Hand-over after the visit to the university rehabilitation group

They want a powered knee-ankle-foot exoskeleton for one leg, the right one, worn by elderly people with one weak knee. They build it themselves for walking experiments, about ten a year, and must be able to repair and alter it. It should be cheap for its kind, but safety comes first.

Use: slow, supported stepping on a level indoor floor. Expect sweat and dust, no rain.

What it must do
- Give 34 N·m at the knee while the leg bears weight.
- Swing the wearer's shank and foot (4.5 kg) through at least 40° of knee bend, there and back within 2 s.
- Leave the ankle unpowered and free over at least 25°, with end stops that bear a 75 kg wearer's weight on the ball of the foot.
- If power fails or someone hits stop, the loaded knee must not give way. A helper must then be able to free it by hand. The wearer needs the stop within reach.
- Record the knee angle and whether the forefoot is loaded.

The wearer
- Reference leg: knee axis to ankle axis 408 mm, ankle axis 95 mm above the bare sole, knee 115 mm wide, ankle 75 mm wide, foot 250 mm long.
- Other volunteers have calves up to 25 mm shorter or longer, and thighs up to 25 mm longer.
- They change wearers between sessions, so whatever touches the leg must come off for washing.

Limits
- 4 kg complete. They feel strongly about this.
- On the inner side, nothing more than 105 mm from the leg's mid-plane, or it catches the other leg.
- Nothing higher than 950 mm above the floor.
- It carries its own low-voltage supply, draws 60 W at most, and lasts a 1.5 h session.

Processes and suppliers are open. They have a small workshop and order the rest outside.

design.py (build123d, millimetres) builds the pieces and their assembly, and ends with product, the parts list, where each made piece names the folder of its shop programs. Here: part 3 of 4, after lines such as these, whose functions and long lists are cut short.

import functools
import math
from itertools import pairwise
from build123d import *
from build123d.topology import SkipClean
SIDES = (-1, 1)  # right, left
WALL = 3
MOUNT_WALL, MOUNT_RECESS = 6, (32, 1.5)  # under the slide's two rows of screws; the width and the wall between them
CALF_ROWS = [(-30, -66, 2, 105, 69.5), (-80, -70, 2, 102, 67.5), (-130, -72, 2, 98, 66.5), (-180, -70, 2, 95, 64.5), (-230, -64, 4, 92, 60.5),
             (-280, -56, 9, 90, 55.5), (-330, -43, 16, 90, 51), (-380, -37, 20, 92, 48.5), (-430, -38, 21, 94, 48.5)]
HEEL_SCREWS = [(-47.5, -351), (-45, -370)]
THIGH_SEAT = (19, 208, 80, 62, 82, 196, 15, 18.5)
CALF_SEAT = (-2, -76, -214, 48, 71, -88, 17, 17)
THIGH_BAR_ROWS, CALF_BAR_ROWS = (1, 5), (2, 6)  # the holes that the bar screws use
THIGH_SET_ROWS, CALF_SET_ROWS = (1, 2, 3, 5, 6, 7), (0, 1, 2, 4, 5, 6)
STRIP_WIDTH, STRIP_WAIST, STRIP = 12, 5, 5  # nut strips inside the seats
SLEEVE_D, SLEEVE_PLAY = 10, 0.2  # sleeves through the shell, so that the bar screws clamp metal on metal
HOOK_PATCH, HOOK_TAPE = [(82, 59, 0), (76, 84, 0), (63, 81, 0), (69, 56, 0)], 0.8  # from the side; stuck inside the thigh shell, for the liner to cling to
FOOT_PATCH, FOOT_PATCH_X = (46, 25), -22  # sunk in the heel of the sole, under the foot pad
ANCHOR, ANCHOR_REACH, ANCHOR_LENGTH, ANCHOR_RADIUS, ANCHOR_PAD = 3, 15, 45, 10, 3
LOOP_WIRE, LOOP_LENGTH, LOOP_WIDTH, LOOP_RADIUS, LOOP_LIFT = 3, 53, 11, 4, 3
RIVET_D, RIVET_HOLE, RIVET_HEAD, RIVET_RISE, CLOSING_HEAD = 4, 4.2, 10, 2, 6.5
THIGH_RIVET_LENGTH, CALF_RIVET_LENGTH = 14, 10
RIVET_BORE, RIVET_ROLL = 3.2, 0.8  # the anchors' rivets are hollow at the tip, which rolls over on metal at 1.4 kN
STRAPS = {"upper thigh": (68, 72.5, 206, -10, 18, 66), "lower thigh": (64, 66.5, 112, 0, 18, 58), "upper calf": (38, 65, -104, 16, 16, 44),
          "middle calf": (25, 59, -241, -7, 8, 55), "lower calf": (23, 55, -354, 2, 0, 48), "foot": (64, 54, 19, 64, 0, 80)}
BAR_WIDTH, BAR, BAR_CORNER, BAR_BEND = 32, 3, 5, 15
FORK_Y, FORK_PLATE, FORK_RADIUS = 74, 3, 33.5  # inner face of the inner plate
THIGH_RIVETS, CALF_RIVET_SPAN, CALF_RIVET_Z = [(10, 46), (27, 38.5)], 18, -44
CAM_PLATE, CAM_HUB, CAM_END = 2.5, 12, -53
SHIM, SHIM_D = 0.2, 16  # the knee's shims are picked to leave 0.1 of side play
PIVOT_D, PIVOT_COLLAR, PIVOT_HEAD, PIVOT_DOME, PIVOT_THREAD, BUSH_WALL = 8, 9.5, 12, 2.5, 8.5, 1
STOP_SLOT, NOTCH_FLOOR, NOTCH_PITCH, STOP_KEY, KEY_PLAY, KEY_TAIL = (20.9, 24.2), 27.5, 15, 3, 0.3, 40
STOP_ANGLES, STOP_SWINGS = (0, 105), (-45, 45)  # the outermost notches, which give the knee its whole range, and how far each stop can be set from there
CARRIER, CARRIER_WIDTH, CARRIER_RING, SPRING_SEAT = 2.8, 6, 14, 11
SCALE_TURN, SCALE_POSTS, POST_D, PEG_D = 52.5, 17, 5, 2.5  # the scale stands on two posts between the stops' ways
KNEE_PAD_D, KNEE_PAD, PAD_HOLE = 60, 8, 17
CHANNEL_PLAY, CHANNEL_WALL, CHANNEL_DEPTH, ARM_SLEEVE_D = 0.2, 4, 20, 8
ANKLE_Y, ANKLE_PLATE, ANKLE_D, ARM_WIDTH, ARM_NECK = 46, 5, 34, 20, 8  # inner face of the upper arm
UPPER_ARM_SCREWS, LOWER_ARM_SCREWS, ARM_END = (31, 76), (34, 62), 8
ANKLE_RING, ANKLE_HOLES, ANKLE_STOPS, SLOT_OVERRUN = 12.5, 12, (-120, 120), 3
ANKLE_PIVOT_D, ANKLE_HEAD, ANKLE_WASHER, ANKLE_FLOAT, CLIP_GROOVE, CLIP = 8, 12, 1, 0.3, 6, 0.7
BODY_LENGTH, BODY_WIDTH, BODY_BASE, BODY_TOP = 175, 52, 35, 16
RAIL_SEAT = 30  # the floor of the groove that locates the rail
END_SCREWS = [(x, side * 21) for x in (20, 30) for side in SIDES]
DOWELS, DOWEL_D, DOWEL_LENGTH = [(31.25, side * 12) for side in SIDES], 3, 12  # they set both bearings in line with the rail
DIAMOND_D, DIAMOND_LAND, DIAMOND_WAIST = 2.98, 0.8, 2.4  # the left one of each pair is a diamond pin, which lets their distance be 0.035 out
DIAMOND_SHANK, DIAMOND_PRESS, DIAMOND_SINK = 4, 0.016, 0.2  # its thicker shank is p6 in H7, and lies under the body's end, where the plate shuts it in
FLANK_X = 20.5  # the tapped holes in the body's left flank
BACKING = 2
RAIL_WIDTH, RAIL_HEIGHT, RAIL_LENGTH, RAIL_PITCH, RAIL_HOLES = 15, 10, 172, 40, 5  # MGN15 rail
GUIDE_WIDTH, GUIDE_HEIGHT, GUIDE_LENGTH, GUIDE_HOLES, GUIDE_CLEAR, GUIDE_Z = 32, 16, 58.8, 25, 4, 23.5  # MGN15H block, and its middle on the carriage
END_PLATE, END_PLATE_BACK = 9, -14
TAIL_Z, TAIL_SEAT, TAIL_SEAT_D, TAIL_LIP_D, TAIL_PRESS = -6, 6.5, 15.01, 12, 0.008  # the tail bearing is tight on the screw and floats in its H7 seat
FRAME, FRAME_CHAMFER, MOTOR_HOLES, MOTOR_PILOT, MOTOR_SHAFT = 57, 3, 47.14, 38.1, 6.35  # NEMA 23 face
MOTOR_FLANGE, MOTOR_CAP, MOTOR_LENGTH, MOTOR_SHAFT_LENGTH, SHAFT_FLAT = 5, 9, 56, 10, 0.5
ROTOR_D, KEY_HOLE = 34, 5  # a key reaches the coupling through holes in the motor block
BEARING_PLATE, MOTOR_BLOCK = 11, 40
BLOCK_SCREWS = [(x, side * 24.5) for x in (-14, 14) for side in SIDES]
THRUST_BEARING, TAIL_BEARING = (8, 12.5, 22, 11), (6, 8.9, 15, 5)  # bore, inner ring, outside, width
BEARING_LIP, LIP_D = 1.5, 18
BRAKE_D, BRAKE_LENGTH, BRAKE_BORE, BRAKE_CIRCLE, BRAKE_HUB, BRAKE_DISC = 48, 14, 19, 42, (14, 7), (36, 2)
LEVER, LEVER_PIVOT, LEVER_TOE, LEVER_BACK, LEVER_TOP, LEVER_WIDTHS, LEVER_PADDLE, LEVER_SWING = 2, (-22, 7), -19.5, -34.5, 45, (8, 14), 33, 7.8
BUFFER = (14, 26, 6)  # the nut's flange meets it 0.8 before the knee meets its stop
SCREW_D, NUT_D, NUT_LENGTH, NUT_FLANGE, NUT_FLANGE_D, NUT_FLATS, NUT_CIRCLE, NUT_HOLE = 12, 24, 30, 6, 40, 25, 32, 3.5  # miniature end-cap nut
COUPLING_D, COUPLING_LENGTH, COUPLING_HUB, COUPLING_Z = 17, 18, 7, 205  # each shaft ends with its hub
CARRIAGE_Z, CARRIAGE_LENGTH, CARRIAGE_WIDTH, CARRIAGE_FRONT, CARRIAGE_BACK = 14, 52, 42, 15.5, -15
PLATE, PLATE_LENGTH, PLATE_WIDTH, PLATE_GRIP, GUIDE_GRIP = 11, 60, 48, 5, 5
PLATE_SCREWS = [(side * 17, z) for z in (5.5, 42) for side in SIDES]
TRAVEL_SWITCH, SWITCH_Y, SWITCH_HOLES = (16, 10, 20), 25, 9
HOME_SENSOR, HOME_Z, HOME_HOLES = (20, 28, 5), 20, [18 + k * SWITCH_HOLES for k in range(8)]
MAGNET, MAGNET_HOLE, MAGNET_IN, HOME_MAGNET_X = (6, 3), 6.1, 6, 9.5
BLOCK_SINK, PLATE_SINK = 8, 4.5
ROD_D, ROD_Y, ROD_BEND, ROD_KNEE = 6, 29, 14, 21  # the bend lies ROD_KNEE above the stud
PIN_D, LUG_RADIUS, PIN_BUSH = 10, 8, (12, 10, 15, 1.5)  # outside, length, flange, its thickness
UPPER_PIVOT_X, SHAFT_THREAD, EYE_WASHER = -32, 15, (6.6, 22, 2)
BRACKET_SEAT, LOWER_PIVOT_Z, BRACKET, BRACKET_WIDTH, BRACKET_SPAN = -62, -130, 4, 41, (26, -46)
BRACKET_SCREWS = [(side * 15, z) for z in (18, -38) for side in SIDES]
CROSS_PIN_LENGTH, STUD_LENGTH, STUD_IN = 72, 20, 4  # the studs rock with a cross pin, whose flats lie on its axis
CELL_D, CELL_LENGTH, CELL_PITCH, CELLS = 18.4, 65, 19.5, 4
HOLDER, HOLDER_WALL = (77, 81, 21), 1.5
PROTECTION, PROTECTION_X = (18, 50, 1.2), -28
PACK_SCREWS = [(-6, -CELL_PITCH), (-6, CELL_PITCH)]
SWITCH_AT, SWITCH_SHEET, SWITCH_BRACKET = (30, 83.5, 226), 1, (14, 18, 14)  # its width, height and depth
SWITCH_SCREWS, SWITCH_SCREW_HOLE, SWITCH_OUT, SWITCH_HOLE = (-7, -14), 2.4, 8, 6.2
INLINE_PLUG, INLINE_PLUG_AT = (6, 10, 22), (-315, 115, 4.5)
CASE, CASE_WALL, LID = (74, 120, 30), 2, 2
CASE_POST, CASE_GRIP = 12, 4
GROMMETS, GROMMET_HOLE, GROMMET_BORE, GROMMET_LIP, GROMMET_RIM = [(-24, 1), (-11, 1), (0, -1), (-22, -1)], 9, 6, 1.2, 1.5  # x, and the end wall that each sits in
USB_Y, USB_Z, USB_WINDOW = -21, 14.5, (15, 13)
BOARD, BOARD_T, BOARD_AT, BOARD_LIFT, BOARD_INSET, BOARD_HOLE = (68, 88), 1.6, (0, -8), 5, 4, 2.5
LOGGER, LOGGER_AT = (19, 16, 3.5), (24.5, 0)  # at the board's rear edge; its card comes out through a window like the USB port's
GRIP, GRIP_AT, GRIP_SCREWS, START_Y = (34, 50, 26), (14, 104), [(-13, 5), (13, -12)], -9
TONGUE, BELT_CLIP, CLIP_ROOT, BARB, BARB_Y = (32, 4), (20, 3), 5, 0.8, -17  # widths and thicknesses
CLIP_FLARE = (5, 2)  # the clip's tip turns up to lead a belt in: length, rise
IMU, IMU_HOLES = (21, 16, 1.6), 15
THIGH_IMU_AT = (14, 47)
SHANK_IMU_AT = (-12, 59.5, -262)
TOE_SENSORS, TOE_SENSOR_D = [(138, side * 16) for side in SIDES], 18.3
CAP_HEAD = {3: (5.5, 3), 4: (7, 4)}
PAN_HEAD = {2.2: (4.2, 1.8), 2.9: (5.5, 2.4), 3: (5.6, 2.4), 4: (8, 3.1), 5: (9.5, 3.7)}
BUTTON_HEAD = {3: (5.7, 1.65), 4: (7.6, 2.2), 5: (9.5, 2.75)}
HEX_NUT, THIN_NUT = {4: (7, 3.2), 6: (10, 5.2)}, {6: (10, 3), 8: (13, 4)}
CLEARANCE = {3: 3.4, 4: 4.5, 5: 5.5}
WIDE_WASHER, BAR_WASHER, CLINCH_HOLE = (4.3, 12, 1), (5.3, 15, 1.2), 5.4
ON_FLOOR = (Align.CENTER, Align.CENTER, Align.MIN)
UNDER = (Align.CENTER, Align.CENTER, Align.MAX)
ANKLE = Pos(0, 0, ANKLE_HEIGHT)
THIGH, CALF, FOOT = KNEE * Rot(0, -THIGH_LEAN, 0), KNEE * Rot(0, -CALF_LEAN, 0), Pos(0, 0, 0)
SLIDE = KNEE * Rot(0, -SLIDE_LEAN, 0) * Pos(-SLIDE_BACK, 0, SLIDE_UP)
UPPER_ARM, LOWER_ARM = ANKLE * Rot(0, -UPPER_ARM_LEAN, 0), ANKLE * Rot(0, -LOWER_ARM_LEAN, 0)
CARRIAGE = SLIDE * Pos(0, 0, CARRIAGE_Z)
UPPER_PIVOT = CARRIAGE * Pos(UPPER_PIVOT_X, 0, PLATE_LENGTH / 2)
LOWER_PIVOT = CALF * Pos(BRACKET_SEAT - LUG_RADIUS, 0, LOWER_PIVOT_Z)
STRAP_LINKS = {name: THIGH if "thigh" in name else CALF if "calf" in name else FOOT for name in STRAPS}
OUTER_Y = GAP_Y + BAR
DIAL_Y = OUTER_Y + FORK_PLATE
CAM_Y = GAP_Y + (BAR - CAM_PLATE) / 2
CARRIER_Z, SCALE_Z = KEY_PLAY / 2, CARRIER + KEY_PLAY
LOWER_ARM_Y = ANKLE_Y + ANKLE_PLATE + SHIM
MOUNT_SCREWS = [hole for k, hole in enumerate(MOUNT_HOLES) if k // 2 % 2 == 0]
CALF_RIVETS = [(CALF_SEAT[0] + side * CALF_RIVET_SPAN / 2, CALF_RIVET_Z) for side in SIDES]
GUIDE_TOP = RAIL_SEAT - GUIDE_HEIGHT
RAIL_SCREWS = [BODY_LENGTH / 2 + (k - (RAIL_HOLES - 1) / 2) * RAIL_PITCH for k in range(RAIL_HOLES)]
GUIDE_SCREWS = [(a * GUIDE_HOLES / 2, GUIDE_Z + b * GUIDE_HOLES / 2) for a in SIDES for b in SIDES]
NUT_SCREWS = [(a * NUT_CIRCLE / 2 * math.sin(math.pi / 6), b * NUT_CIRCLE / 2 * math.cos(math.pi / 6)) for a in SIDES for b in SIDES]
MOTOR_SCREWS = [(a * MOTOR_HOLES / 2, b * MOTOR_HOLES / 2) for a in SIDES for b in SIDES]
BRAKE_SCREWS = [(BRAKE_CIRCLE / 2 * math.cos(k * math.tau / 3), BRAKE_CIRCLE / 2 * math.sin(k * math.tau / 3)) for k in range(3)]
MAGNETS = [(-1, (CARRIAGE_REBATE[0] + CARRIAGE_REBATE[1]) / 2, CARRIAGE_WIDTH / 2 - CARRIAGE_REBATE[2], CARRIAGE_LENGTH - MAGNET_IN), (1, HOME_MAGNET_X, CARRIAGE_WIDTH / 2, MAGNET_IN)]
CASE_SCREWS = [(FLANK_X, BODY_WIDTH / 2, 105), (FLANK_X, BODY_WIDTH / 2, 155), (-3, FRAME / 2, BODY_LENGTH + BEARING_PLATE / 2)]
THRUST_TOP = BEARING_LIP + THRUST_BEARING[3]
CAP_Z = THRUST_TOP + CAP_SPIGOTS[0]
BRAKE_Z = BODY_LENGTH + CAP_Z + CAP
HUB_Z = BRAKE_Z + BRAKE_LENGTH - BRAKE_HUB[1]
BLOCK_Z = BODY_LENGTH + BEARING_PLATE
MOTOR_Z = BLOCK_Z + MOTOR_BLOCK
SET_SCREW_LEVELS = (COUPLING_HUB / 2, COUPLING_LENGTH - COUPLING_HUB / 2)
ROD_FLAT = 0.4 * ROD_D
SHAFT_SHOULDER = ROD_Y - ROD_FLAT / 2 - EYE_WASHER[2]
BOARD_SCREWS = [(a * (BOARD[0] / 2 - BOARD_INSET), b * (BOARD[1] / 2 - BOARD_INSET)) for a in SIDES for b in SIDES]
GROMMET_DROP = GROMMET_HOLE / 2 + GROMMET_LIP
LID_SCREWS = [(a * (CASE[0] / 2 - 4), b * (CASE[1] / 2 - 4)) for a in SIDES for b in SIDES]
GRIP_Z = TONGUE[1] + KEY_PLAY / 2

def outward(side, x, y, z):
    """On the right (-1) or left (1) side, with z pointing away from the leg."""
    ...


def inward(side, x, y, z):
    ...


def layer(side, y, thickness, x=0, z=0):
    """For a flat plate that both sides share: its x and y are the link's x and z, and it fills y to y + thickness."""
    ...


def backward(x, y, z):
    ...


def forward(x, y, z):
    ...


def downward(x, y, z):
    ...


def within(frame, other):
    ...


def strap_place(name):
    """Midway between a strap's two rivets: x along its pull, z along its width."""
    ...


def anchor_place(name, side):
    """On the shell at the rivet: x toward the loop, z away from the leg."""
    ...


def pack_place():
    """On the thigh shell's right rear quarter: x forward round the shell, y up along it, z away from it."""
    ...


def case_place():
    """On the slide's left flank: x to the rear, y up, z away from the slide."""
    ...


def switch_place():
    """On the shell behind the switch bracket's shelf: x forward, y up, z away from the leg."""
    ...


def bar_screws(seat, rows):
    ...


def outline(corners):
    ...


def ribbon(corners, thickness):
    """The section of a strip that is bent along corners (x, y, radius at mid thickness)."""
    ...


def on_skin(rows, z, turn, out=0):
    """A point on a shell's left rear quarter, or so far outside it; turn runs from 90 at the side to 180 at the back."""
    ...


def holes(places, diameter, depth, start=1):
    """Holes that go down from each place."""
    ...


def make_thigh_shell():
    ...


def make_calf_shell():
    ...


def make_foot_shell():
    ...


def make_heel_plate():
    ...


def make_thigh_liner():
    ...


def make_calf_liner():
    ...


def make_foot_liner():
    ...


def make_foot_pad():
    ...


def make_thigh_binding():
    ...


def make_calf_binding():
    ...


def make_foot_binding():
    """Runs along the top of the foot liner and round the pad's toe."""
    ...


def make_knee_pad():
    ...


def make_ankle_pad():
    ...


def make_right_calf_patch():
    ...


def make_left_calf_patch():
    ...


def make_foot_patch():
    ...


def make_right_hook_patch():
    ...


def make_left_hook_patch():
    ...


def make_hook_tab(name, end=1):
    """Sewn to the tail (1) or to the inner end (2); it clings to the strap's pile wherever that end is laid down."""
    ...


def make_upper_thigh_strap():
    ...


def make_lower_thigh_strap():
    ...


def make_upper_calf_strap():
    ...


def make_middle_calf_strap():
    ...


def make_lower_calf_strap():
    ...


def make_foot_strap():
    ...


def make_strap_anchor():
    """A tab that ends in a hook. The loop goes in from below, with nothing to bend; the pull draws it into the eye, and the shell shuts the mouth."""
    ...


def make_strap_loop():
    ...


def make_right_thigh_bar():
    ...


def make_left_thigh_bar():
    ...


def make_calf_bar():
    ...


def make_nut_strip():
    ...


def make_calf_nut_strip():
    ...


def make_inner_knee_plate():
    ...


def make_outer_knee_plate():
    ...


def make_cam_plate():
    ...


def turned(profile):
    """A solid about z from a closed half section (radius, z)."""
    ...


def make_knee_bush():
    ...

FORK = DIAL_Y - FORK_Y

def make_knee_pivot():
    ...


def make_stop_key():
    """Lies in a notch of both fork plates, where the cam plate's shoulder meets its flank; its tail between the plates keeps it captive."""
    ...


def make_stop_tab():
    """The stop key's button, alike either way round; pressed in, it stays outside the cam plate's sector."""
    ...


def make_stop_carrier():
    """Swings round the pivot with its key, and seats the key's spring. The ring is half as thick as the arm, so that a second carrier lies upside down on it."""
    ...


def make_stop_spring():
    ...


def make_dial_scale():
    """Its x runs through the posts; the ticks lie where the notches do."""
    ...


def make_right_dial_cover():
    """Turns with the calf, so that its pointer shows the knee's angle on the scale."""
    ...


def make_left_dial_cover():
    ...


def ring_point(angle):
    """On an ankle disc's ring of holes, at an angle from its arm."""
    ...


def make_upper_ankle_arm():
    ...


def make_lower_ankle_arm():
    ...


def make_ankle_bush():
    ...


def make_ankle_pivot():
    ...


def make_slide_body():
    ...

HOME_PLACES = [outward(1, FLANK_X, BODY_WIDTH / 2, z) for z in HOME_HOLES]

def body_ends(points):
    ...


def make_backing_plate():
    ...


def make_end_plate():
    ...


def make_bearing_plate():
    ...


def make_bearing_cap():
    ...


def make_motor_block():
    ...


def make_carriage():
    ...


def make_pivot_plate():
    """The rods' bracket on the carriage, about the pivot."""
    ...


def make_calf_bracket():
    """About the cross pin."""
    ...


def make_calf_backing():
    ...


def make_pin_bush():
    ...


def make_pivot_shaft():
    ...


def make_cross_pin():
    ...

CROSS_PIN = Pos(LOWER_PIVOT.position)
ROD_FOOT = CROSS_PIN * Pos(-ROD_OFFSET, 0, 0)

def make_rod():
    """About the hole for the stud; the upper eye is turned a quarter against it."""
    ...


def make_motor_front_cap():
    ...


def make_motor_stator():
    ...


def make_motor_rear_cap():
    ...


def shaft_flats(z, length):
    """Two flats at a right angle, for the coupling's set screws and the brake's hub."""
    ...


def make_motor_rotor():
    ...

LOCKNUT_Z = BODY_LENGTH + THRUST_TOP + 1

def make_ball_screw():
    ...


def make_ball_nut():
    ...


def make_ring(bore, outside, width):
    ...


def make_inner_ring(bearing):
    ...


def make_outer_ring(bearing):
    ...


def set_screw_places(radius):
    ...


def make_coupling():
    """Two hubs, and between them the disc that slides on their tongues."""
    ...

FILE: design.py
def make_brake():
    """Magnet, springs, armature and cover plate: without current they pinch the disc."""
    disc_d, disc = BRAKE_DISC
    with BuildPart() as brake:
        add(make_ring(BRAKE_BORE, BRAKE_D, BRAKE_LENGTH))
        with Locations((0, 0, BRAKE_LENGTH - BRAKE_HUB[1] / 2)):
            Cylinder(disc_d / 2 + 0.5, disc + 0.2, mode=Mode.SUBTRACT)
        with Locations(*[(x, y, BRAKE_LENGTH) for x, y in BRAKE_SCREWS]):
            Hole(CLEARANCE[3] / 2)
        with Locations((LEVER_TOE + KEY_PLAY, 0, LEVER_PIVOT[1])):
            Box(BRAKE_D / 2, LEVER_WIDTHS[0] + 0.1, LEVER + 0.8, align=(Align.MAX, Align.CENTER, Align.CENTER), mode=Mode.SUBTRACT)
    return brake.part


def make_brake_lever():
    """Its toe draws the armature off the disc, and the brake's springs bring it back. A key reaches the coupling through its holes."""
    (tongue, paddle), level = LEVER_WIDTHS, LEVER_PIVOT[1]
    with BuildPart() as lever:
        extrude(Plane.XZ * ribbon([(LEVER_TOE, level, 0), (LEVER_BACK, level, 1.5 * LEVER), (LEVER_BACK, LEVER_TOP, 0)], LEVER), amount=tongue / 2, both=True)
        with BuildSketch(Plane.YZ.offset(LEVER_BACK)):
            with Locations((0, LEVER_TOP)):
                RectangleRounded(paddle, LEVER_PADDLE, 3, align=(Align.CENTER, Align.MAX))
        extrude(amount=LEVER / 2, both=True)
        with Locations(*[backward(LEVER_BACK - LEVER / 2, 0, COUPLING_Z + z - BRAKE_Z) for z in SET_SCREW_LEVELS]):
            Hole(KEY_HOLE / 2)
    return lever.part


def make_brake_disc():
    """Its hub is keyed on the screw's two flats."""
    hub_d, hub = BRAKE_HUB
    with BuildPart() as disc:
        add(make_ring(MOTOR_SHAFT + 0.02, hub_d, hub))
        add(make_ring(hub_d, *BRAKE_DISC).moved(Pos(0, 0, (hub - BRAKE_DISC[1]) / 2)))
        add(shaft_flats(0, hub))
    return disc.part


def rail_section(grow=0):
    with BuildSketch() as sketch:
        Rectangle(RAIL_HEIGHT + grow, RAIL_WIDTH + 2 * grow, align=(Align.MAX, Align.CENTER))
        with Locations(*[(2.8 - RAIL_HEIGHT, side * (RAIL_WIDTH / 2 + 0.3)) for side in SIDES]):
            Circle(1.3 - grow, mode=Mode.SUBTRACT)
    return sketch.face()


def make_guide_rail():
    with BuildPart() as rail:
        extrude(rail_section().moved(Pos(0, 0, (BODY_LENGTH - RAIL_LENGTH) / 2)), amount=RAIL_LENGTH)
        with Locations(*[backward(-RAIL_HEIGHT, 0, z) for z in RAIL_SCREWS]):
            CounterBoreHole(1.75, 3, 4.5)
    return rail.part


def make_guide_block():
    with BuildPart() as block:
        with BuildSketch():
            with Locations((-GUIDE_HEIGHT, 0)):
                Rectangle(GUIDE_HEIGHT - GUIDE_CLEAR, GUIDE_WIDTH, align=(Align.MIN, Align.CENTER))
            add(rail_section(0.03), mode=Mode.SUBTRACT)
        extrude(amount=GUIDE_LENGTH / 2, both=True)
        add(holes([backward(-GUIDE_HEIGHT, y, z - GUIDE_Z) for y, z in GUIDE_SCREWS], 3, 4), mode=Mode.SUBTRACT)
    return block.part


# ================================================================ electrics
CELL_ROWS = [(k - (CELLS - 1) / 2) * CELL_PITCH for k in range(CELLS)]
CELL_Z = HOLDER_WALL + CELL_D / 2


def make_cell_holder():
    length, width, height = HOLDER
    with BuildPart() as holder:
        Box(length, width, height, align=ON_FLOOR)
        fillet(holder.edges().filter_by(Axis.X), 1.5)
        with Locations((0, 0, HOLDER_WALL)):
            Box(length - 2 * HOLDER_WALL, CELLS * CELL_PITCH, height, align=ON_FLOOR, mode=Mode.SUBTRACT)
        # finger cut-outs in the walls along the cells
        with BuildSketch(Plane.XZ):
            with Locations((0, height + 2)):
                RectangleRounded(length - 22, 24, 6)
        extrude(amount=width, both=True, mode=Mode.SUBTRACT)
        # cradles, and the contacts that grip each cell by its ends
        with Locations(*[(side * 20, 0, 0) for side in SIDES]):
            Box(3, CELLS * CELL_PITCH, CELL_Z - 2, align=ON_FLOOR)
        # wells keep the screws' heads from the cells
        add([make_ring(5.8, 10, CELL_Z - 4).moved(Pos(x, y, HOLDER_WALL)) for x, y in PACK_SCREWS])
        with Locations(*[forward(0, y, CELL_Z) for y in CELL_ROWS]):
            Cylinder(CELL_D / 2 + 0.02, CELL_LENGTH, mode=Mode.SUBTRACT)
        for side in SIDES:
            with Locations(*[Pos(side * CELL_LENGTH / 2, y, CELL_Z) * Rot(0, side * 90, 0) for y in CELL_ROWS]):
                Cone(3, 4.5, (length - CELL_LENGTH) / 2 - 1, align=ON_FLOOR)
            with Locations(*[Pos(side * length / 2, y, CELL_Z) * Rot(0, side * 90, 0) for y in CELL_ROWS]):
                Cylinder(3.5, 0.6, align=UNDER, mode=Mode.SUBTRACT)
                Cylinder(1.8, 2.4)
            with Locations(*[(side * length / 2, y, CELL_Z) for y in (-CELL_PITCH, CELL_PITCH)]):
                Box(2 * HOLDER_WALL, 1.2, 7, mode=Mode.SUBTRACT)
            with Locations(*[Pos(side * length / 2, way * 2.5 - CELL_PITCH, HOLDER_WALL + 3) * Rot(0, 90, 0) for way in SIDES]):
                Cylinder(1.1, 2 * HOLDER_WALL, mode=Mode.SUBTRACT)
        add(holes([Pos(x, y, HOLDER_WALL) for x, y in PACK_SCREWS], 3.2, 2), mode=Mode.SUBTRACT)
    return holder.part


def make_cell():
    radius = CELL_D / 2
    return turned([(0, 0), (radius - 0.4, 0), (radius, 0.5), (radius, CELL_LENGTH - 1.7), (radius - 0.4, CELL_LENGTH - 1.2), (3.3, CELL_LENGTH - 1.2), (3.3, CELL_LENGTH), (0, CELL_LENGTH)])


def make_protection_board():
    with BuildPart() as board:
        Box(*PROTECTION, align=UNDER)
        with Locations((0, 0, -PROTECTION[2])):
            with GridLocations(7, 9, 2, 4):
                Box(5, 6, 1.6, align=UNDER)
    return board.part


def switch_bracket_line():
    _, height, depth = SWITCH_BRACKET
    return [(-height, SWITCH_SHEET / 2, 0), (-SWITCH_SHEET / 2, SWITCH_SHEET / 2, 1.5 * SWITCH_SHEET), (-SWITCH_SHEET / 2, depth, 0)]


def make_switch_bracket():
    with BuildPart() as bracket:
        extrude(Plane.YZ * ribbon(switch_bracket_line(), SWITCH_SHEET), amount=SWITCH_BRACKET[0] / 2, both=True)
        add(holes([Pos(0, y, SWITCH_SHEET) for y in SWITCH_SCREWS], SWITCH_SCREW_HOLE, 2) + holes([outward(1, 0, 0, SWITCH_OUT)], SWITCH_HOLE, 2), mode=Mode.SUBTRACT)
    return bracket.part


def make_power_switch():
    with BuildPart() as switch:
        with Locations((0, 0, -SWITCH_SHEET)):
            Box(13, 8, 10, align=UNDER)
            with Locations(*[(side * 4.5, 0, -10) for side in SIDES]):
                Box(0.8, 2, 4, align=UNDER)
            Cylinder(3, 6, align=ON_FLOOR)
        with Locations(Pos(0, 0, 4) * Rot(0, -10, 0)):
            Cone(1.2, 1.6, 8, align=ON_FLOOR)
    return switch.part


def make_travel_switch():
    with BuildPart() as switch:
        with Locations((0, TRAVEL_SWITCH[1] / 2 - 3, 0)):
            Box(*TRAVEL_SWITCH, align=ON_FLOOR)
        fillet(switch.edges().filter_by(Axis.Z), 1.5)
        with Locations(*[(side * SWITCH_HOLES / 2, 0, TRAVEL_SWITCH[2]) for side in SIDES]):
            Hole(1.6)
    return switch.part


def make_home_sensor():
    """Drawn about the middle of its slot; it reaches back over the carriage's magnet."""
    width, length, height = HOME_SENSOR
    with BuildPart() as sensor:
        with BuildSketch():
            with Locations((4 - width / 2, 0)):
                RectangleRounded(width, length, 1.5)
            SlotCenterToCenter(2 * SWITCH_HOLES, 3.2, rotation=90, mode=Mode.SUBTRACT)
        extrude(amount=height)
    return sensor.part


def make_inline_plug():
    with BuildPart() as plug:
        Box(*INLINE_PLUG)
        fillet(plug.edges().filter_by(Axis.Z), 1)
    return plug.part


def grommet_place(size, x, end):
    """On the outside of a box's upper (1) or lower (-1) end wall."""
    return outward(end, x, size[1] / 2, size[2] - GROMMET_DROP)


def open_box(size, screws, grommets):
    """With bosses for its lid's screws. The grommets' slots are open to the lid, so that a lead lifts out with its plug on."""
    width, length, height = size
    with BuildPart() as box:
        with BuildSketch():
            RectangleRounded(width, length, 4)
        extrude(amount=height)
        with BuildSketch(Plane.XY.offset(CASE_WALL)):
            RectangleRounded(width - 2 * CASE_WALL, length - 2 * CASE_WALL, 2)
            with Locations(*screws):
                Circle(3.5, mode=Mode.SUBTRACT)
        extrude(amount=height, mode=Mode.SUBTRACT)
        add(holes([Pos(*p, height) for p in screws], 2.3, 10) + holes([grommet_place(size, *grommet) for grommet in grommets], GROMMET_HOLE, 3), mode=Mode.SUBTRACT)
        with Locations(*[(x, end * length / 2, height - GROMMET_DROP) for x, end in grommets]):
            Box(GROMMET_HOLE, 3 * CASE_WALL, height, align=ON_FLOOR, mode=Mode.SUBTRACT)
    return box.part


def make_case():
    width, length, _ = CASE
    feet = [within(case_place(), outward(1, *point)).position for point in CASE_SCREWS]
    posts = [(BOARD_AT[0] + x, BOARD_AT[1] + y) for x, y in BOARD_SCREWS]
    posts += [(THIGH_IMU_AT[0] + side * IMU_HOLES / 2, THIGH_IMU_AT[1] + IMU[1] / 2 - 3) for side in SIDES]
    tip, barb, deep = GRIP_AT[1] + GRIP[1] / 2 - CLIP_ROOT, GRIP_AT[1] + BARB_Y, BARB + KEY_PLAY
    with BuildPart() as case:
        add(open_box(CASE, LID_SCREWS, GROMMETS))
        with BuildSketch(Plane.XY.offset(CASE_WALL)):
            with Locations(*posts):
                Circle(3.2)
        extrude(amount=BOARD_LIFT)
        add(holes([Pos(*p, CASE_WALL + BOARD_LIFT) for p in posts], 1.7, 6), mode=Mode.SUBTRACT)
        # hollow legs stand on the slide
        for foot in feet:
            with Locations(foot):
                Cylinder(CASE_POST / 2, -foot.Z, align=ON_FLOOR)
            with Locations((foot.X, foot.Y, CASE_WALL)):
                CounterBoreHole(CLEARANCE[4] / 2, CASE_POST / 2 - CASE_WALL, CASE_WALL - foot.Z - CASE_GRIP)
        # the tongue for the grip's clip; the recess for its barb has ramps of 45 degrees
        with BuildSketch():
            with Locations((GRIP_AT[0], length / 2)):
                Rectangle(TONGUE[0], tip - length / 2, align=(Align.CENTER, Align.MIN))
        extrude(amount=TONGUE[1])
        with BuildSketch(Plane.YZ.offset(GRIP_AT[0])):
            Polygon((barb + 1.5 + deep, 0), (barb + 1.5, deep), (barb - 3, deep), (barb - 3 - deep, 0), align=None)
        extrude(amount=(BELT_CLIP[0] + 1) / 2, both=True, mode=Mode.SUBTRACT)
        with BuildSketch(Plane.YZ.offset(width / 2)):
            with Locations(*[(BOARD_AT[1] + y, USB_Z) for y in (USB_Y, LOGGER_AT[1])]):
                RectangleRounded(*USB_WINDOW, 2)
        extrude(amount=-CASE_WALL, mode=Mode.SUBTRACT)
    return case.part


STOP_BUTTON = outward(1, 0, GRIP[1] / 2, (GRIP[2] + CASE_WALL) / 2)


def make_stop_grip():
    """Holds the stop button under the thumb; its clip takes a belt as thick as the case's tongue. The barb is ramped both ways, and a pull of 8 N takes the grip off."""
    top, gap, crest = GRIP[1] / 2, TONGUE[1] + KEY_PLAY, BARB - GRIP_Z
    root, back, (flare, rise) = BARB_Y - 2, -gap - BELT_CLIP[1], CLIP_FLARE
    with BuildPart() as grip:
        add(open_box(GRIP, GRIP_SCREWS, [(0, -1)]))
        add(holes([STOP_BUTTON], 16.2, 3), mode=Mode.SUBTRACT)
        with BuildSketch(Plane.YZ):
            add(outline([(top, 0, 0), (top - CLIP_ROOT, 0, 0), (top - CLIP_ROOT, -gap, 0), (BARB_Y + 1.5 + crest + gap, -gap, 0), (BARB_Y + 1.5, crest, 0), (BARB_Y + 0.5, crest, 0),
                         (root - flare, -gap - rise, 0.5), (root - flare, back - 0.5, 0.5), (root, back, 0), (top, back, 3)]))
        extrude(amount=BELT_CLIP[0] / 2, both=True)
    return grip.part


def make_grip_lid():
    with BuildPart() as lid:
        with BuildSketch():
            RectangleRounded(*GRIP[:2], 4)
            with Locations(*GRIP_SCREWS):
                Circle(1.6, mode=Mode.SUBTRACT)
            with Locations((0, START_Y)):
                Circle(3.6, mode=Mode.SUBTRACT)
        extrude(amount=LID)
    return lid.part


def make_start_button():
    return turned([(0, -LID - 13), (4.75, -LID - 13), (4.75, -LID), (3.5, -LID), (3.5, 3), (2, 3), (2, 7), (0, 7)])


def make_case_lid():
    with BuildPart() as lid:
        with BuildSketch():
            RectangleRounded(*CASE[:2], 4)
            with Locations(*LID_SCREWS):
                Circle(1.6, mode=Mode.SUBTRACT)
            # vents over the driver
            with Locations(BOARD_AT):
                with GridLocations(0, 6, 1, 11):
                    SlotOverall(44, 2.5, mode=Mode.SUBTRACT)
        extrude(amount=LID)
    return lid.part


def make_controller_board():
    with BuildPart() as board:
        with BuildSketch():
            Rectangle(*BOARD)
            with Locations(*BOARD_SCREWS):
                Circle(BOARD_HOLE / 2, mode=Mode.SUBTRACT)
        extrude(amount=BOARD_T)
    return board.part


def make_inertial_module():
    with BuildPart() as module:
        Box(*IMU, align=ON_FLOOR)
        with Locations((0, -1, IMU[2])):
            Box(4, 4, 1, align=ON_FLOOR)
        with Locations((0, 2 - IMU[1] / 2, IMU[2])):
            Box(11, 3, 4, align=ON_FLOOR)
        with Locations(*[(side * IMU_HOLES / 2, IMU[1] / 2 - 3, IMU[2]) for side in SIDES]):
            Hole(1.25)
    return module.part


def make_data_logger():
    with BuildPart() as logger:
        Box(*LOGGER, align=ON_FLOOR)
    return logger.part


def make_toe_sensor():
    with BuildPart() as sensor:
        with BuildSketch():
            Circle(TOE_SENSOR_D / 2)
            Rectangle(45, 7, align=(Align.MAX, Align.CENTER))
        extrude(amount=0.5)
    return sensor.part


def make_stop_button():
    return turned([(0, -22), (7.5, -22), (7.5, -12), (8, -12), (8, 0), (9.5, 0), (9.5, 3), (5, 3), (5, 7), (12, 8), (12, 12), (8, 15), (0, 16)])


def make_grommet():
    bore, hole, lip, inner = GROMMET_BORE / 2, GROMMET_HOLE / 2, GROMMET_HOLE / 2 + GROMMET_LIP, -CASE_WALL - GROMMET_RIM
    return turned([(bore, GROMMET_RIM), (lip, GROMMET_RIM), (lip, 0), (hole, 0), (hole, -CASE_WALL), (lip, -CASE_WALL), (lip, inner), (bore, inner)])


def make_cable_tie():
    """Pulled tight round the leads behind a grommet, it takes their pull."""
    with BuildPart() as tie:
        with BuildSketch():
            Circle(GROMMET_BORE / 2 + 1)
            Rectangle(GROMMET_BORE / 2 + 4, 4.5, align=(Align.MIN, Align.CENTER))
            Circle(GROMMET_BORE / 2, mode=Mode.SUBTRACT)
        extrude(amount=-2.5)
    return tie.part


# ================================================================ standard fasteners
def shank(size, length, tip=0.12):
    return [(0, -length), (size / 2 - size * tip, -length), (size / 2, size * tip - length), (size / 2, 0)]


def make_headed_screw(size, length, head, drive, tip=0.12):
    """head: the corners of the head's half section. drive: a socket's size across flats, or None for a cross recess."""
    top = head[-1][1]
    with BuildPart() as screw:
        with BuildSketch(Plane.XZ):
            add(outline([(*p, 0) for p in shank(size, length, tip)] + head))
        revolve(axis=Axis.Z)
        with BuildSketch(Plane.XY.offset(top)):
            if drive:
                RegularPolygon(drive / 2, 6, major_radius=False)
            else:
                Rectangle(size, size * 0.22)
                Rectangle(size * 0.22, size)
        extrude(amount=-top * 0.55, mode=Mode.SUBTRACT)
    return screw.part


def make_cap_screw(size, length):
    across, height = CAP_HEAD[size]
    return make_headed_screw(size, length, [(across / 2, 0, 0), (across / 2, height, 0.3), (0, height, 0)], {3: 2.5, 4: 3}[size])


def make_button_screw(size, length):
    across, height = BUTTON_HEAD[size]
    return make_headed_screw(size, length, [(across / 2, 0, 0), (across / 2, height * 0.15, 0), (across * 0.34, height, height), (0, height, 0)], {3: 2, 4: 2.5, 5: 3}[size])


def make_pan_screw(size, length, tip=0.12):
    across, height = PAN_HEAD[size]
    return make_headed_screw(size, length, [(across / 2, 0, 0), (across / 2, height, height * 0.6), (0, height, 0)], None, tip)


def make_tapping_screw(size, length):
    return make_pan_screw(size, length, 0.35)


def make_set_screw(size, length):
    with BuildPart() as screw:
        add(turned(shank(size, length) + [(0, 0)]))
        with BuildSketch():
            RegularPolygon(size / 4, 6, major_radius=False)
        extrude(amount=-size * 0.45, mode=Mode.SUBTRACT)
    return screw.part


def make_hex_nut(size, across, height, collar=0):
    with BuildPart() as nut:
        with BuildSketch():
            RegularPolygon(across / 2, 6, major_radius=False)
        extrude(amount=height)
        add(turned([(0, 0), (across / 2, 0), (across * 0.6, across * 0.06), (across * 0.6, height - across * 0.06), (across / 2, height), (0, height)]), mode=Mode.INTERSECT)
        if collar:
            with Locations((0, 0, height)):
                Cone(across * 0.47, across * 0.4, collar, align=ON_FLOOR)
        with Locations((0, 0, height + collar)):
            Hole(size / 2)
    return nut.part


def make_rivet(grip, length):
    """As set: the closing head is what stood out of the work, less what swells into the hole."""
    head, rise, tail = RIVET_HEAD / 2, RIVET_RISE, CLOSING_HEAD / 2
    end = -grip - (length * RIVET_D ** 2 - grip * RIVET_HOLE ** 2) / CLOSING_HEAD ** 2
    with BuildPart() as rivet:
        with BuildSketch(Plane.XZ):
            with BuildLine():
                Polyline((head, 0), (RIVET_D / 2, 0), (RIVET_D / 2, -grip), (tail, -grip), (tail, end), (0, end), (0, rise))
                TangentArc((0, rise), (head, 0), tangent=(1, 0))
            make_face()
        revolve(axis=Axis.Z)
    return rivet.part


def make_hollow_rivet(grip):
    """Semi-tubular, as set: the thin tip is rolled over, and the shank does not swell."""
    head, rise, bore, roll = RIVET_HEAD / 2, RIVET_RISE, RIVET_BORE / 2, CLOSING_HEAD / 2
    with BuildPart() as rivet:
        with BuildSketch(Plane.XZ):
            with BuildLine():
                Polyline((head, 0), (RIVET_D / 2, 0), (RIVET_D / 2, -grip), (roll, -grip))
                ThreePointArc((roll, -grip), ((roll + bore) / 2, -grip - RIVET_ROLL), (bore, -grip))
                Polyline((bore, -grip), (bore, 1 - grip), (0, 2 - grip), (0, rise))
                TangentArc((0, rise), (head, 0), tangent=(1, 0))
            make_face()
        revolve(axis=Axis.Z)
    return rivet.part


def make_dowel():
    radius = DOWEL_D / 2
    return turned([(0, 0), (radius - 0.3, 0), (radius, 0.3), (radius, DOWEL_LENGTH - 0.3), (radius - 0.3, DOWEL_LENGTH), (0, DOWEL_LENGTH)])


def make_diamond_pin():
    """A round shank under z = 0, and a head with two lands; it is pressed in with these square to the line to the round dowel."""
    seat, head, half = (DIAMOND_SHANK + DIAMOND_PRESS) / 2, DIAMOND_D / 2, DOWEL_LENGTH / 2
    tip = math.sqrt(DIAMOND_D ** 2 - DIAMOND_LAND ** 2) / 2 * DIAMOND_WAIST / (DIAMOND_WAIST - DIAMOND_LAND)
    with BuildPart() as pin:
        add(turned([(0, -half), (seat - 0.3, -half), (seat, 0.3 - half), (seat, 0), (head, 0), (head, half - 0.3), (head - 0.3, half), (0, half)]))
        with BuildSketch():
            Circle(DOWEL_D)
            Polygon((tip, 0), (0, DIAMOND_WAIST / 2), (-tip, 0), (0, -DIAMOND_WAIST / 2), align=None, mode=Mode.SUBTRACT)
        extrude(amount=half, mode=Mode.SUBTRACT)
    return pin.part


def make_clinch_nut():
    return turned([(2, -0.9), (CLINCH_HOLE / 2, -0.9), (CLINCH_HOLE / 2, 0), (3.95, 0), (3.95, 2), (2, 2)])


def make_e_clip():
    with BuildPart() as clip:
        with BuildSketch():
            Circle(6)
            Circle(CLIP_GROOVE / 2, mode=Mode.SUBTRACT)
            Polygon((0, 0), (6, -3.3), (6, 3.3), align=None, mode=Mode.SUBTRACT)
        extrude(amount=CLIP)
    return clip.part


def make_stud(size, length):
    return turned(shank(size, length, 0.1) + [(0, 0)])


def make_magnet():
    with BuildPart() as magnet:
        Cylinder(MAGNET[0] / 2, MAGNET[1], align=ON_FLOOR)
    return magnet.part


# ================================================================ assembly
if __name__ == "__main__":
    anchors = [STRAP_LINKS[name] * anchor_place(name, side) for name in STRAPS for side in SIDES]
    seats = [(link, side, *p) for link, seat, rows in ((THIGH, THIGH_SEAT, THIGH_BAR_ROWS), (CALF, CALF_SEAT, CALF_BAR_ROWS)) for side in SIDES for p in bar_screws(seat, rows)]
    sleeves = [link * inward(side, *p) for link, seat, rows in ((THIGH, THIGH_SEAT, THIGH_SET_ROWS), (CALF, CALF_SEAT, CALF_SET_ROWS)) for side in SIDES for p in bar_screws(seat, rows)]
    strip_at = lambda link, seat, side: link * layer(side, seat[4] - WALL - STRIP, STRIP, seat[0], seat[5])
    shell_anchors, arm_anchors = anchors[:8] + anchors[10:], anchors[8:10]
    stops = [THIGH * outward(side, 0, DIAL_Y, 0) * Rot(0, 0, -side * angle) for side in SIDES for angle in STOP_ANGLES]
    arms = ((UPPER_ARM, ANKLE_Y + ANKLE_PLATE, UPPER_ARM_SCREWS), (LOWER_ARM, LOWER_ARM_Y + ANKLE_PLATE, LOWER_ARM_SCREWS))
    arm_seats = [arm * outward(side, 0, y + CHANNEL_WALL, z) for arm, y, levels in arms for side in SIDES for z in levels]
    ankle_face = LOWER_ARM_Y + ANKLE_PLATE
    bearing_plate, motor, coupling_at = SLIDE * Pos(0, 0, BODY_LENGTH), SLIDE * Pos(0, 0, MOTOR_Z), SLIDE * Pos(0, 0, COUPLING_Z)
    thrust, brake = bearing_plate * Pos(0, 0, BEARING_LIP), SLIDE * Pos(0, 0, BRAKE_Z)
    upper_switch, home_sensor = SLIDE * downward(0, -SWITCH_Y, BODY_LENGTH), SLIDE * outward(1, FLANK_X, BODY_WIDTH / 2, HOME_Z)
    pack, case, toggle = THIGH * pack_place(), SLIDE * case_place(), THIGH * switch_place()
    grip = case * Pos(*GRIP_AT, GRIP_Z)
    board = case * Pos(*BOARD_AT, CASE_WALL + BOARD_LIFT)
    imus = [case * Pos(*THIGH_IMU_AT, CASE_WALL + BOARD_LIFT), CALF * outward(1, *SHANK_IMU_AT)]
    stop_button, start_button = grip * STOP_BUTTON, grip * Pos(0, START_Y, GRIP[2] + LID)
    grommets = [*[case * grommet_place(CASE, x, end) for x, end in GROMMETS], grip * grommet_place(GRIP, 0, -1)]
    inline_plug = CALF * Pos(on_skin(CALF_ROWS, *INLINE_PLUG_AT)) * Rot(0, 0, INLINE_PLUG_AT[1]) * Rot(0, 7, 0)
    toe_sensors = [Pos(x, y, WALL) for x, y in TOE_SENSORS]
    bracket_seats = [LOWER_PIVOT * backward(LUG_RADIUS - BRACKET, y, z) for y, z in BRACKET_SCREWS]
    heel_seats = [CALF * outward(-1, x, WALL, z) for x, z in HEEL_SCREWS]

    anchor, loop, anchor_rivet = make_strap_anchor(), make_strap_loop(), make_hollow_rivet(ANCHOR + ANCHOR_PAD + WIDE_WASHER[2])
    arm_rivet, arm_sleeve, calf_nut_strip = make_hollow_rivet(ANCHOR + CHANNEL_WALL + ANKLE_PLATE), make_ring(WIDE_WASHER[0], ARM_SLEEVE_D, CHANNEL_WALL), make_calf_nut_strip()
    calf_bar, inner_plate, outer_plate, cam_plate = make_calf_bar(), make_inner_knee_plate(), make_outer_knee_plate(), make_cam_plate()
    knee_bush, shim, knee_pivot, nut_strip = make_knee_bush(), make_ring(PIVOT_D + 0.2, SHIM_D, SHIM), make_knee_pivot(), make_nut_strip()
    thigh_rivet, calf_rivet, dowel, diamond_pin = make_rivet(FORK, THIGH_RIVET_LENGTH), make_rivet(CAM_PLATE + BAR, CALF_RIVET_LENGTH), make_dowel(), make_diamond_pin()
    stop_tab, stop_key, stop_carrier, stop_spring = make_stop_tab(), make_stop_key(), make_stop_carrier(), make_stop_spring()
    dial_scale, knee_pad, ankle_pad, hook_ring = make_dial_scale(), make_knee_pad(), make_ankle_pad(), make_ring(PAD_HOLE, ANKLE_D, HOOK_TAPE)
    upper_arm, lower_arm, ankle_bush, ankle_pivot, e_clip = make_upper_ankle_arm(), make_lower_ankle_arm(), make_ankle_bush(), make_ankle_pivot(), make_e_clip()
    ankle_washer, bar_washer, bar_sleeve = make_ring(ANKLE_PIVOT_D + 0.2, 16, ANKLE_WASHER), make_ring(*BAR_WASHER), make_ring(BAR_WASHER[0], SLEEVE_D, WALL)
    wide_washer, washer, clinch_nut, eye_washer = make_ring(*WIDE_WASHER), make_ring(4.3, 9, 0.8), make_clinch_nut(), make_ring(*EYE_WASHER)
    pan_m3x8, pan_m4x10, pan_m4x12, pan_m5x12 = (make_pan_screw(*size) for size in ((3, 8), (4, 10), (4, 12), (5, 12)))
    button_m3x8, button_m3x12, button_m4x8, button_m4x16, button_m5x14 = (make_button_screw(*size) for size in ((3, 8), (3, 12), (4, 8), (4, 16), (5, 14)))
    cap_m3x10, cap_m3x25, cap_m3x40 = (make_cap_screw(3, length) for length in (10, 25, 40))
    cap_m4x10, cap_m4x12, cap_m4x14, cap_m4x16 = (make_cap_screw(4, length) for length in (10, 12, 14, 16))
    tapping_small, tapping_long, cable_tie = make_tapping_screw(2.2, 6.5), make_tapping_screw(2.9, 9.5), make_cable_tie()
    lock_nut_m4, thin_nut_m6, lock_nut_m6, set_screw = make_hex_nut(4, *HEX_NUT[4], 1.8), make_hex_nut(6, *THIN_NUT[6]), make_hex_nut(6, *HEX_NUT[6], 1.8), make_set_screw(3, 5)
    pin_bush, rod, stud = make_pin_bush(), make_rod(), make_stud(6, STUD_LENGTH)
    cell, magnet, imu, toe_sensor, grommet = make_cell(), make_magnet(), make_inertial_module(), make_toe_sensor(), make_grommet()

    assembly = Compound(children=[
        THIGH * make_thigh_shell(),  # Thigh shell-1
        CALF * make_calf_shell(),  # Calf shell-1
        FOOT * make_foot_shell(),  # Foot shell-1
        CALF * layer(-1, 0, WALL) * make_heel_plate(),  # Heel plate-1
        *[place * washer for place in heel_seats],  # Heel washer
        *[place * Pos(0, 0, 0.8) * pan_m4x12 for place in heel_seats],  # Heel screw
        *[CALF * outward(1, x, WALL, z) * Rot(0, 0, 30) * lock_nut_m4 for x, z in HEEL_SCREWS],  # Heel nut
        THIGH * make_thigh_liner(),  # Thigh liner-1
        THIGH * make_thigh_binding(),  # Thigh binding-1
        THIGH * make_right_hook_patch(),  # Right hook patch-1
        THIGH * make_left_hook_patch(),  # Left hook patch-1
        CALF * make_right_calf_patch(),  # Right calf patch-1
        CALF * make_left_calf_patch(),  # Left calf patch-1
        FOOT * Pos(FOOT_PATCH_X, 0, WALL - HOOK_TAPE) * make_foot_patch(),  # Foot hook patch-1
        CALF * make_calf_liner(),  # Calf liner-1
        CALF * make_calf_binding(),  # Calf binding-1
        FOOT * make_foot_liner(),  # Foot liner-1
        FOOT * Pos(0, 0, WALL) * make_foot_pad(),  # Foot pad-1
        FOOT * make_foot_binding(),  # Foot binding-1
        *[place * anchor for place in anchors],  # Strap anchor
        *[place * Pos(ANCHOR_REACH, 0, LOOP_LIFT) * loop for place in anchors],  # Strap loop
        *[place * Pos(0, 0, ANCHOR) * anchor_rivet for place in shell_anchors],  # Anchor rivet
        *[place * downward(0, 0, -ANCHOR_PAD) * wide_washer for place in shell_anchors],  # Rivet washer
        *[place * Pos(0, 0, ANCHOR) * arm_rivet for place in arm_anchors],  # Arm rivet
        THIGH * strap_place("upper thigh") * make_upper_thigh_strap(),  # Upper thigh strap-1
        THIGH * strap_place("lower thigh") * make_lower_thigh_strap(),  # Lower thigh strap-1
        CALF * strap_place("upper calf") * make_upper_calf_strap(),  # Upper calf strap-1
        CALF * strap_place("middle calf") * make_middle_calf_strap(),  # Middle calf strap-1

        CALF * strap_place("lower calf") * make_lower_calf_strap(),  # Lower calf strap-1
        FOOT * strap_place("foot") * make_foot_strap(),  # Foot strap-1
        THIGH * strap_place("upper thigh") * make_hook_tab("upper thigh"),  # Upper thigh hook tab-1
        THIGH * strap_place("lower thigh") * make_hook_tab("lower thigh"),  # Lower thigh hook tab-1
        CALF * strap_place("upper calf") * make_hook_tab("upper calf"),  # Upper calf hook tab-1
        CALF * strap_place("middle calf") * make_hook_tab("middle calf"),  # Middle calf hook tab-1
        CALF * strap_place("lower calf") * make_hook_tab("lower calf"),  # Lower calf hook tab-1
        FOOT * strap_place("foot") * make_hook_tab("foot"),  # Foot hook tab-1
        THIGH * strap_place("upper thigh") * make_hook_tab("upper thigh", 2),  # Upper thigh end tab-1
        THIGH * strap_place("lower thigh") * make_hook_tab("lower thigh", 2),  # Lower thigh end tab-1
        CALF * strap_place("upper calf") * make_hook_tab("upper calf", 2),  # Upper calf end tab-1
        CALF * strap_place("middle calf") * make_hook_tab("middle calf", 2),  # Middle calf end tab-1
        CALF * strap_place("lower calf") * make_hook_tab("lower calf", 2),  # Lower calf end tab-1
        FOOT * strap_place("foot") * make_hook_tab("foot", 2),  # Foot end tab-1

        THIGH * make_right_thigh_bar(),  # Right thigh bar-1
        THIGH * make_left_thigh_bar(),  # Left thigh bar-1
        *[CALF * Pos(CALF_SEAT[0], 0, 0) * Rot(0, 0, turn) * calf_bar for turn in (0, 180)],  # Calf bar
        *[link * outward(side, x, y + BAR, z) * bar_washer for link, side, x, y, z in seats],  # Bar washer
        *[link * outward(side, x, y + BAR + BAR_WASHER[2], z) * pan_m5x12 for link, side, x, y, z in seats],  # Bar screw
        *[place * bar_sleeve for place in sleeves],  # Bar sleeve
        *[strip_at(THIGH, THIGH_SEAT, side) * nut_strip for side in SIDES],  # Nut strip
        *[strip_at(CALF, CALF_SEAT, side) * calf_nut_strip for side in SIDES],  # Calf nut strip
        *[THIGH * layer(side, FORK_Y, FORK_PLATE) * inner_plate for side in SIDES],  # Inner knee plate
        *[THIGH * layer(side, OUTER_Y, FORK_PLATE) * outer_plate for side in SIDES],  # Outer knee plate
        *[CALF * layer(side, CAM_Y, CAM_PLATE) * cam_plate for side in SIDES],  # Cam plate
        *[CALF * layer(side, CAM_Y, CAM_PLATE) * knee_bush for side in SIDES],  # Knee bush
        *[THIGH * layer(side, y, SHIM) * shim for side in SIDES for y in (CAM_Y - SHIM, CAM_Y + CAM_PLATE)],  # Knee shim
        *[THIGH * outward(side, 0, FORK_Y, 0) * knee_pivot for side in SIDES],  # Knee pivot
        *[THIGH * outward(side, x, DIAL_Y, z) * thigh_rivet for side in SIDES for x, z in THIGH_RIVETS],  # Thigh rivet
        *[CALF * outward(side, x, CAM_Y + CAM_PLATE, z) * calf_rivet for side in SIDES for x, z in CALF_RIVETS],  # Calf rivet
        *[place * Pos(0, 0, -FORK / 2) * stop_tab for place in stops],  # Stop tab
        *[place * Rot(90, 0, 0) * Pos(0, 0, -STOP_KEY / 2) * stop_key for place in stops],  # Stop key
        *[place * (downward(0, 0, CARRIER_Z + CARRIER) if k % 2 else Pos(0, 0, CARRIER_Z)) * stop_carrier for k, place in enumerate(stops)],  # Stop carrier
        *[place * forward(SPRING_SEAT, 0, CARRIER / 2) * stop_spring for place in stops],  # Stop spring
        *[THIGH * outward(side, 0, DIAL_Y, 0) * Rot(0, 0, -side * SCALE_TURN) * dial_scale for side in SIDES],  # Dial scale
        CALF * outward(-1, 0, DIAL_Y, 0) * make_right_dial_cover(),  # Right dial cover-1
        CALF * outward(1, 0, DIAL_Y, 0) * make_left_dial_cover(),  # Left dial cover-1
        *[THIGH * inward(side, 0, FORK_Y, 0) * wide_washer for side in SIDES],  # Dial washer
        *[THIGH * inward(side, 0, FORK_Y - WIDE_WASHER[2], 0) * button_m4x8 for side in SIDES],  # Dial screw
        *[THIGH * inward(side, 0, FORK_Y, 0) * hook_ring for side in SIDES],  # Knee hook ring
        *[THIGH * inward(side, 0, FORK_Y - HOOK_TAPE, 0) * knee_pad for side in SIDES],  # Knee pad

        *[UPPER_ARM * layer(side, ANKLE_Y, ANKLE_PLATE) * upper_arm for side in SIDES],  # Upper ankle arm
        *[LOWER_ARM * outward(side, 0, LOWER_ARM_Y, 0) * Rot(0, 0, 90 + 90 * side) * lower_arm for side in SIDES],  # Lower ankle arm
        *[ANKLE * layer(side, ANKLE_Y, ANKLE_PLATE) * ankle_bush for side in SIDES],  # Ankle bush
        *[ANKLE * layer(side, y, SHIM) * shim for side in SIDES for y in (ANKLE_Y + ANKLE_PLATE, ANKLE_Y - SHIM)],  # Ankle shim
        *[ANKLE * outward(side, 0, ankle_face, 0) * ankle_washer for side in SIDES],  # Ankle washer
        *[ANKLE * inward(side, 0, ankle_face + ANKLE_WASHER, 0) * ankle_pivot for side in SIDES],  # Ankle pivot
        *[ANKLE * inward(side, 0, ANKLE_Y - SHIM - ANKLE_FLOAT, 0) * e_clip for side in SIDES],  # Ankle clip
        *[ANKLE * inward(side, 0, ANKLE_Y, 0) * hook_ring for side in SIDES],  # Ankle hook ring
        *[ANKLE * inward(side, 0, ANKLE_Y - HOOK_TAPE, 0) * ankle_pad for side in SIDES],  # Ankle pad
        *[LOWER_ARM * outward(side, ring_point(angle)[0], ankle_face, ring_point(angle)[1]) * pan_m3x8 for side in SIDES for angle in ANKLE_STOPS],  # Ankle stop screw
        *[place * downward(0, 0, 0) * arm_sleeve for place in arm_seats],  # Arm sleeve
        *[place * wide_washer for place in arm_seats],  # Arm washer
        *[place * Pos(0, 0, WIDE_WASHER[2]) * pan_m4x10 for place in arm_seats],  # Arm screw

        SLIDE * make_slide_body(),  # Slide body-1
        *[SLIDE * place * Pos(0, 0, -DOWEL_LENGTH / 2) * dowel for place in body_ends(DOWELS[:1])],  # Dowel
        *[SLIDE * place * Pos(0, 0, -DIAMOND_SINK) * diamond_pin for place in body_ends(DOWELS[1:])],  # Diamond pin
        SLIDE * forward(BODY_BASE + MOUNT_WALL, 0, 0) * make_backing_plate(),  # Backing plate-1
        *[SLIDE * forward(BODY_BASE + MOUNT_WALL + BACKING, y, z) * button_m4x16 for y, z in MOUNT_SCREWS],  # Mount screw
        SLIDE * Pos(RAIL_SEAT, 0, 0) * make_guide_rail(),  # Guide rail-1
        *[SLIDE * backward(RAIL_SEAT - RAIL_HEIGHT + 4.5, 0, z) * cap_m3x10 for z in RAIL_SCREWS],  # Rail screw
        CARRIAGE * Pos(RAIL_SEAT, 0, GUIDE_Z) * make_guide_block(),  # Guide block-1
        CARRIAGE * make_carriage(),  # Carriage-1
        *[CARRIAGE * backward(GUIDE_TOP - GUIDE_GRIP, y, z) * button_m3x8 for y, z in GUIDE_SCREWS],  # Guide screw
        *[CARRIAGE * inward(*place) * magnet for place in MAGNETS],  # Magnet
        SLIDE * make_ball_screw(),  # Ball screw-1
        CARRIAGE * Pos(0, 0, CARRIAGE_LENGTH) * make_ball_nut(),  # Ball nut-1
        *[CARRIAGE * Pos(x, y, CARRIAGE_LENGTH + NUT_FLANGE) * button_m3x12 for x, y in NUT_SCREWS],  # Nut screw
        SLIDE * make_end_plate(),  # End plate-1
        *[SLIDE * downward(x, y, CAP_HEAD[4][1] - END_PLATE) * cap_m4x14 for x, y in END_SCREWS],  # End plate screw
        SLIDE * Pos(0, 0, TAIL_Z) * make_inner_ring(TAIL_BEARING),  # Tail bearing inner ring-1
        SLIDE * Pos(0, 0, TAIL_Z) * make_outer_ring(TAIL_BEARING),  # Tail bearing outer ring-1
        bearing_plate * make_bearing_plate(),  # Bearing plate-1
        *[bearing_plate * Pos(x, y, BEARING_PLATE - PLATE_SINK) * cap_m4x16 for x, y in END_SCREWS],  # Bearing plate screw
        bearing_plate * downward(0, 0, 0) * make_ring(*BUFFER),  # Buffer-1
        thrust * make_inner_ring(THRUST_BEARING),  # Thrust bearing inner ring-1
        thrust * make_outer_ring(THRUST_BEARING),  # Thrust bearing outer ring-1
        bearing_plate * Pos(0, 0, THRUST_TOP) * make_ring(8, 12, 1),  # Spacer ring-1
        SLIDE * Pos(0, 0, LOCKNUT_Z) * make_hex_nut(8, *THIN_NUT[8]),  # Bearing nut-1
        bearing_plate * Pos(0, 0, CAP_Z) * make_bearing_cap(),  # Bearing cap-1
        brake * make_brake(),  # Brake-1
        brake * make_brake_lever(),  # Brake lever-1
        SLIDE * Pos(0, 0, HUB_Z) * make_brake_disc(),  # Brake disc-1
        *[brake * Pos(x, y, BRAKE_LENGTH) * cap_m3x25 for x, y in BRAKE_SCREWS],  # Cap screw
        coupling_at * make_coupling(),  # Coupling-1
        *[coupling_at * place * set_screw for place in set_screw_places(MOTOR_SHAFT / 2 - SHAFT_FLAT + 5)],  # Set screw
        SLIDE * Pos(0, 0, BLOCK_Z) * make_motor_block(),  # Motor block-1
        *[motor * Pos(x, y, -BLOCK_SINK) * cap_m3x40 for x, y in BLOCK_SCREWS],  # Block screw
        motor * make_motor_front_cap(),  # Motor front cap-1
        motor * Pos(0, 0, MOTOR_CAP) * make_motor_stator(),  # Motor stator-1
        motor * Pos(0, 0, MOTOR_LENGTH - MOTOR_CAP) * make_motor_rear_cap(),  # Motor rear cap-1
        motor * make_motor_rotor(),  # Motor rotor-1
        *[motor * Pos(x, y, MOTOR_FLANGE) * button_m5x14 for x, y in MOTOR_SCREWS],  # Motor screw
        upper_switch * make_travel_switch(),  # Travel switch-1
        *[upper_switch * Pos(side * SWITCH_HOLES / 2, 0, TRAVEL_SWITCH[2]) * cap_m3x25 for side in SIDES],  # Travel switch screw
        home_sensor * make_home_sensor(),  # Home sensor-1
        *[SLIDE * place * Pos(0, 0, HOME_SENSOR[2]) * cap_m3x10 for place in HOME_PLACES[:2]],  # Home sensor screw

        UPPER_PIVOT * make_pivot_plate(),  # Pivot plate-1
        *[CARRIAGE * backward(CARRIAGE_BACK - PLATE_GRIP, y, z) * cap_m4x12 for y, z in PLATE_SCREWS],  # Plate screw
        *[pivot * outward(side, 0, width / 2, 0) * pin_bush for pivot, width in ((UPPER_PIVOT, PLATE_WIDTH), (LOWER_PIVOT, BRACKET_WIDTH)) for side in SIDES],  # Pin bush
        UPPER_PIVOT * outward(-1, 0, 0, 0) * make_pivot_shaft(),  # Pivot shaft-1
        *[UPPER_PIVOT * outward(side, 0, y, 0) * eye_washer for side in SIDES for y in (SHAFT_SHOULDER, ROD_Y + ROD_FLAT / 2)],  # Eye washer
        *[UPPER_PIVOT * outward(side, 0, ROD_Y + ROD_FLAT / 2 + EYE_WASHER[2], 0) * lock_nut_m6 for side in SIDES],  # Shaft nut
        *[ROD_FOOT * Pos(0, side * ROD_Y, 0) * rod for side in SIDES],  # Rod
        CROSS_PIN * outward(-1, 0, 0, 0) * make_cross_pin(),  # Cross pin-1
        *[CROSS_PIN * backward(STUD_IN - STUD_LENGTH, side * ROD_Y, 0) * stud for side in SIDES],  # Stud
        *[CROSS_PIN * backward(0, side * ROD_Y, 0) * Rot(0, 0, 30) * thin_nut_m6 for side in SIDES],  # Stud nut
        *[ROD_FOOT * backward(-ROD_FLAT / 2, side * ROD_Y, 0) * lock_nut_m6 for side in SIDES],  # Rod nut
        LOWER_PIVOT * make_calf_bracket(),  # Calf bracket-1
        LOWER_PIVOT * forward(LUG_RADIUS + WALL, 0, 0) * make_calf_backing(),  # Calf backing-1
        *[LOWER_PIVOT * forward(LUG_RADIUS + WALL + BACKING, y, z) * clinch_nut for y, z in BRACKET_SCREWS],  # Clinch nut
        *[place * washer for place in bracket_seats],  # Bracket washer
        *[place * Pos(0, 0, 0.8) * pan_m4x12 for place in bracket_seats],  # Bracket screw

        pack * make_cell_holder(),  # Cell holder-1
        *[pack * Pos(x, y, HOLDER_WALL) * tapping_long for x, y in PACK_SCREWS],  # Holder screw
        *[pack * Pos(0, y, CELL_Z) * Rot(0, 0, 180 * k) * forward(-CELL_LENGTH / 2, 0, 0) * cell for k, y in enumerate(CELL_ROWS)],  # Cell
        pack * Pos(PROTECTION_X, 0) * make_protection_board(),  # Protection board-1
        toggle * make_switch_bracket(),  # Switch bracket-1
        *[toggle * Pos(0, y, SWITCH_SHEET) * tapping_small for y in SWITCH_SCREWS],  # Switch screw
        toggle * outward(1, 0, 0, SWITCH_OUT) * make_power_switch(),  # Power switch-1
        toggle * outward(1, 0, 0, SWITCH_OUT) * make_hex_nut(6, 10, 3),  # Switch nut-1
        case * make_case(),  # Case-1
        *[SLIDE * outward(1, x, y + CASE_GRIP, z) * cap_m4x10 for x, y, z in CASE_SCREWS],  # Case screw
        board * make_controller_board(),  # Controller board-1
        board * Pos(*LOGGER_AT, BOARD_T) * make_data_logger(),  # Data logger-1
        *[board * Pos(x, y, BOARD_T) * tapping_small for x, y in BOARD_SCREWS],  # Board screw
        *[place * imu for place in imus],  # Inertial module
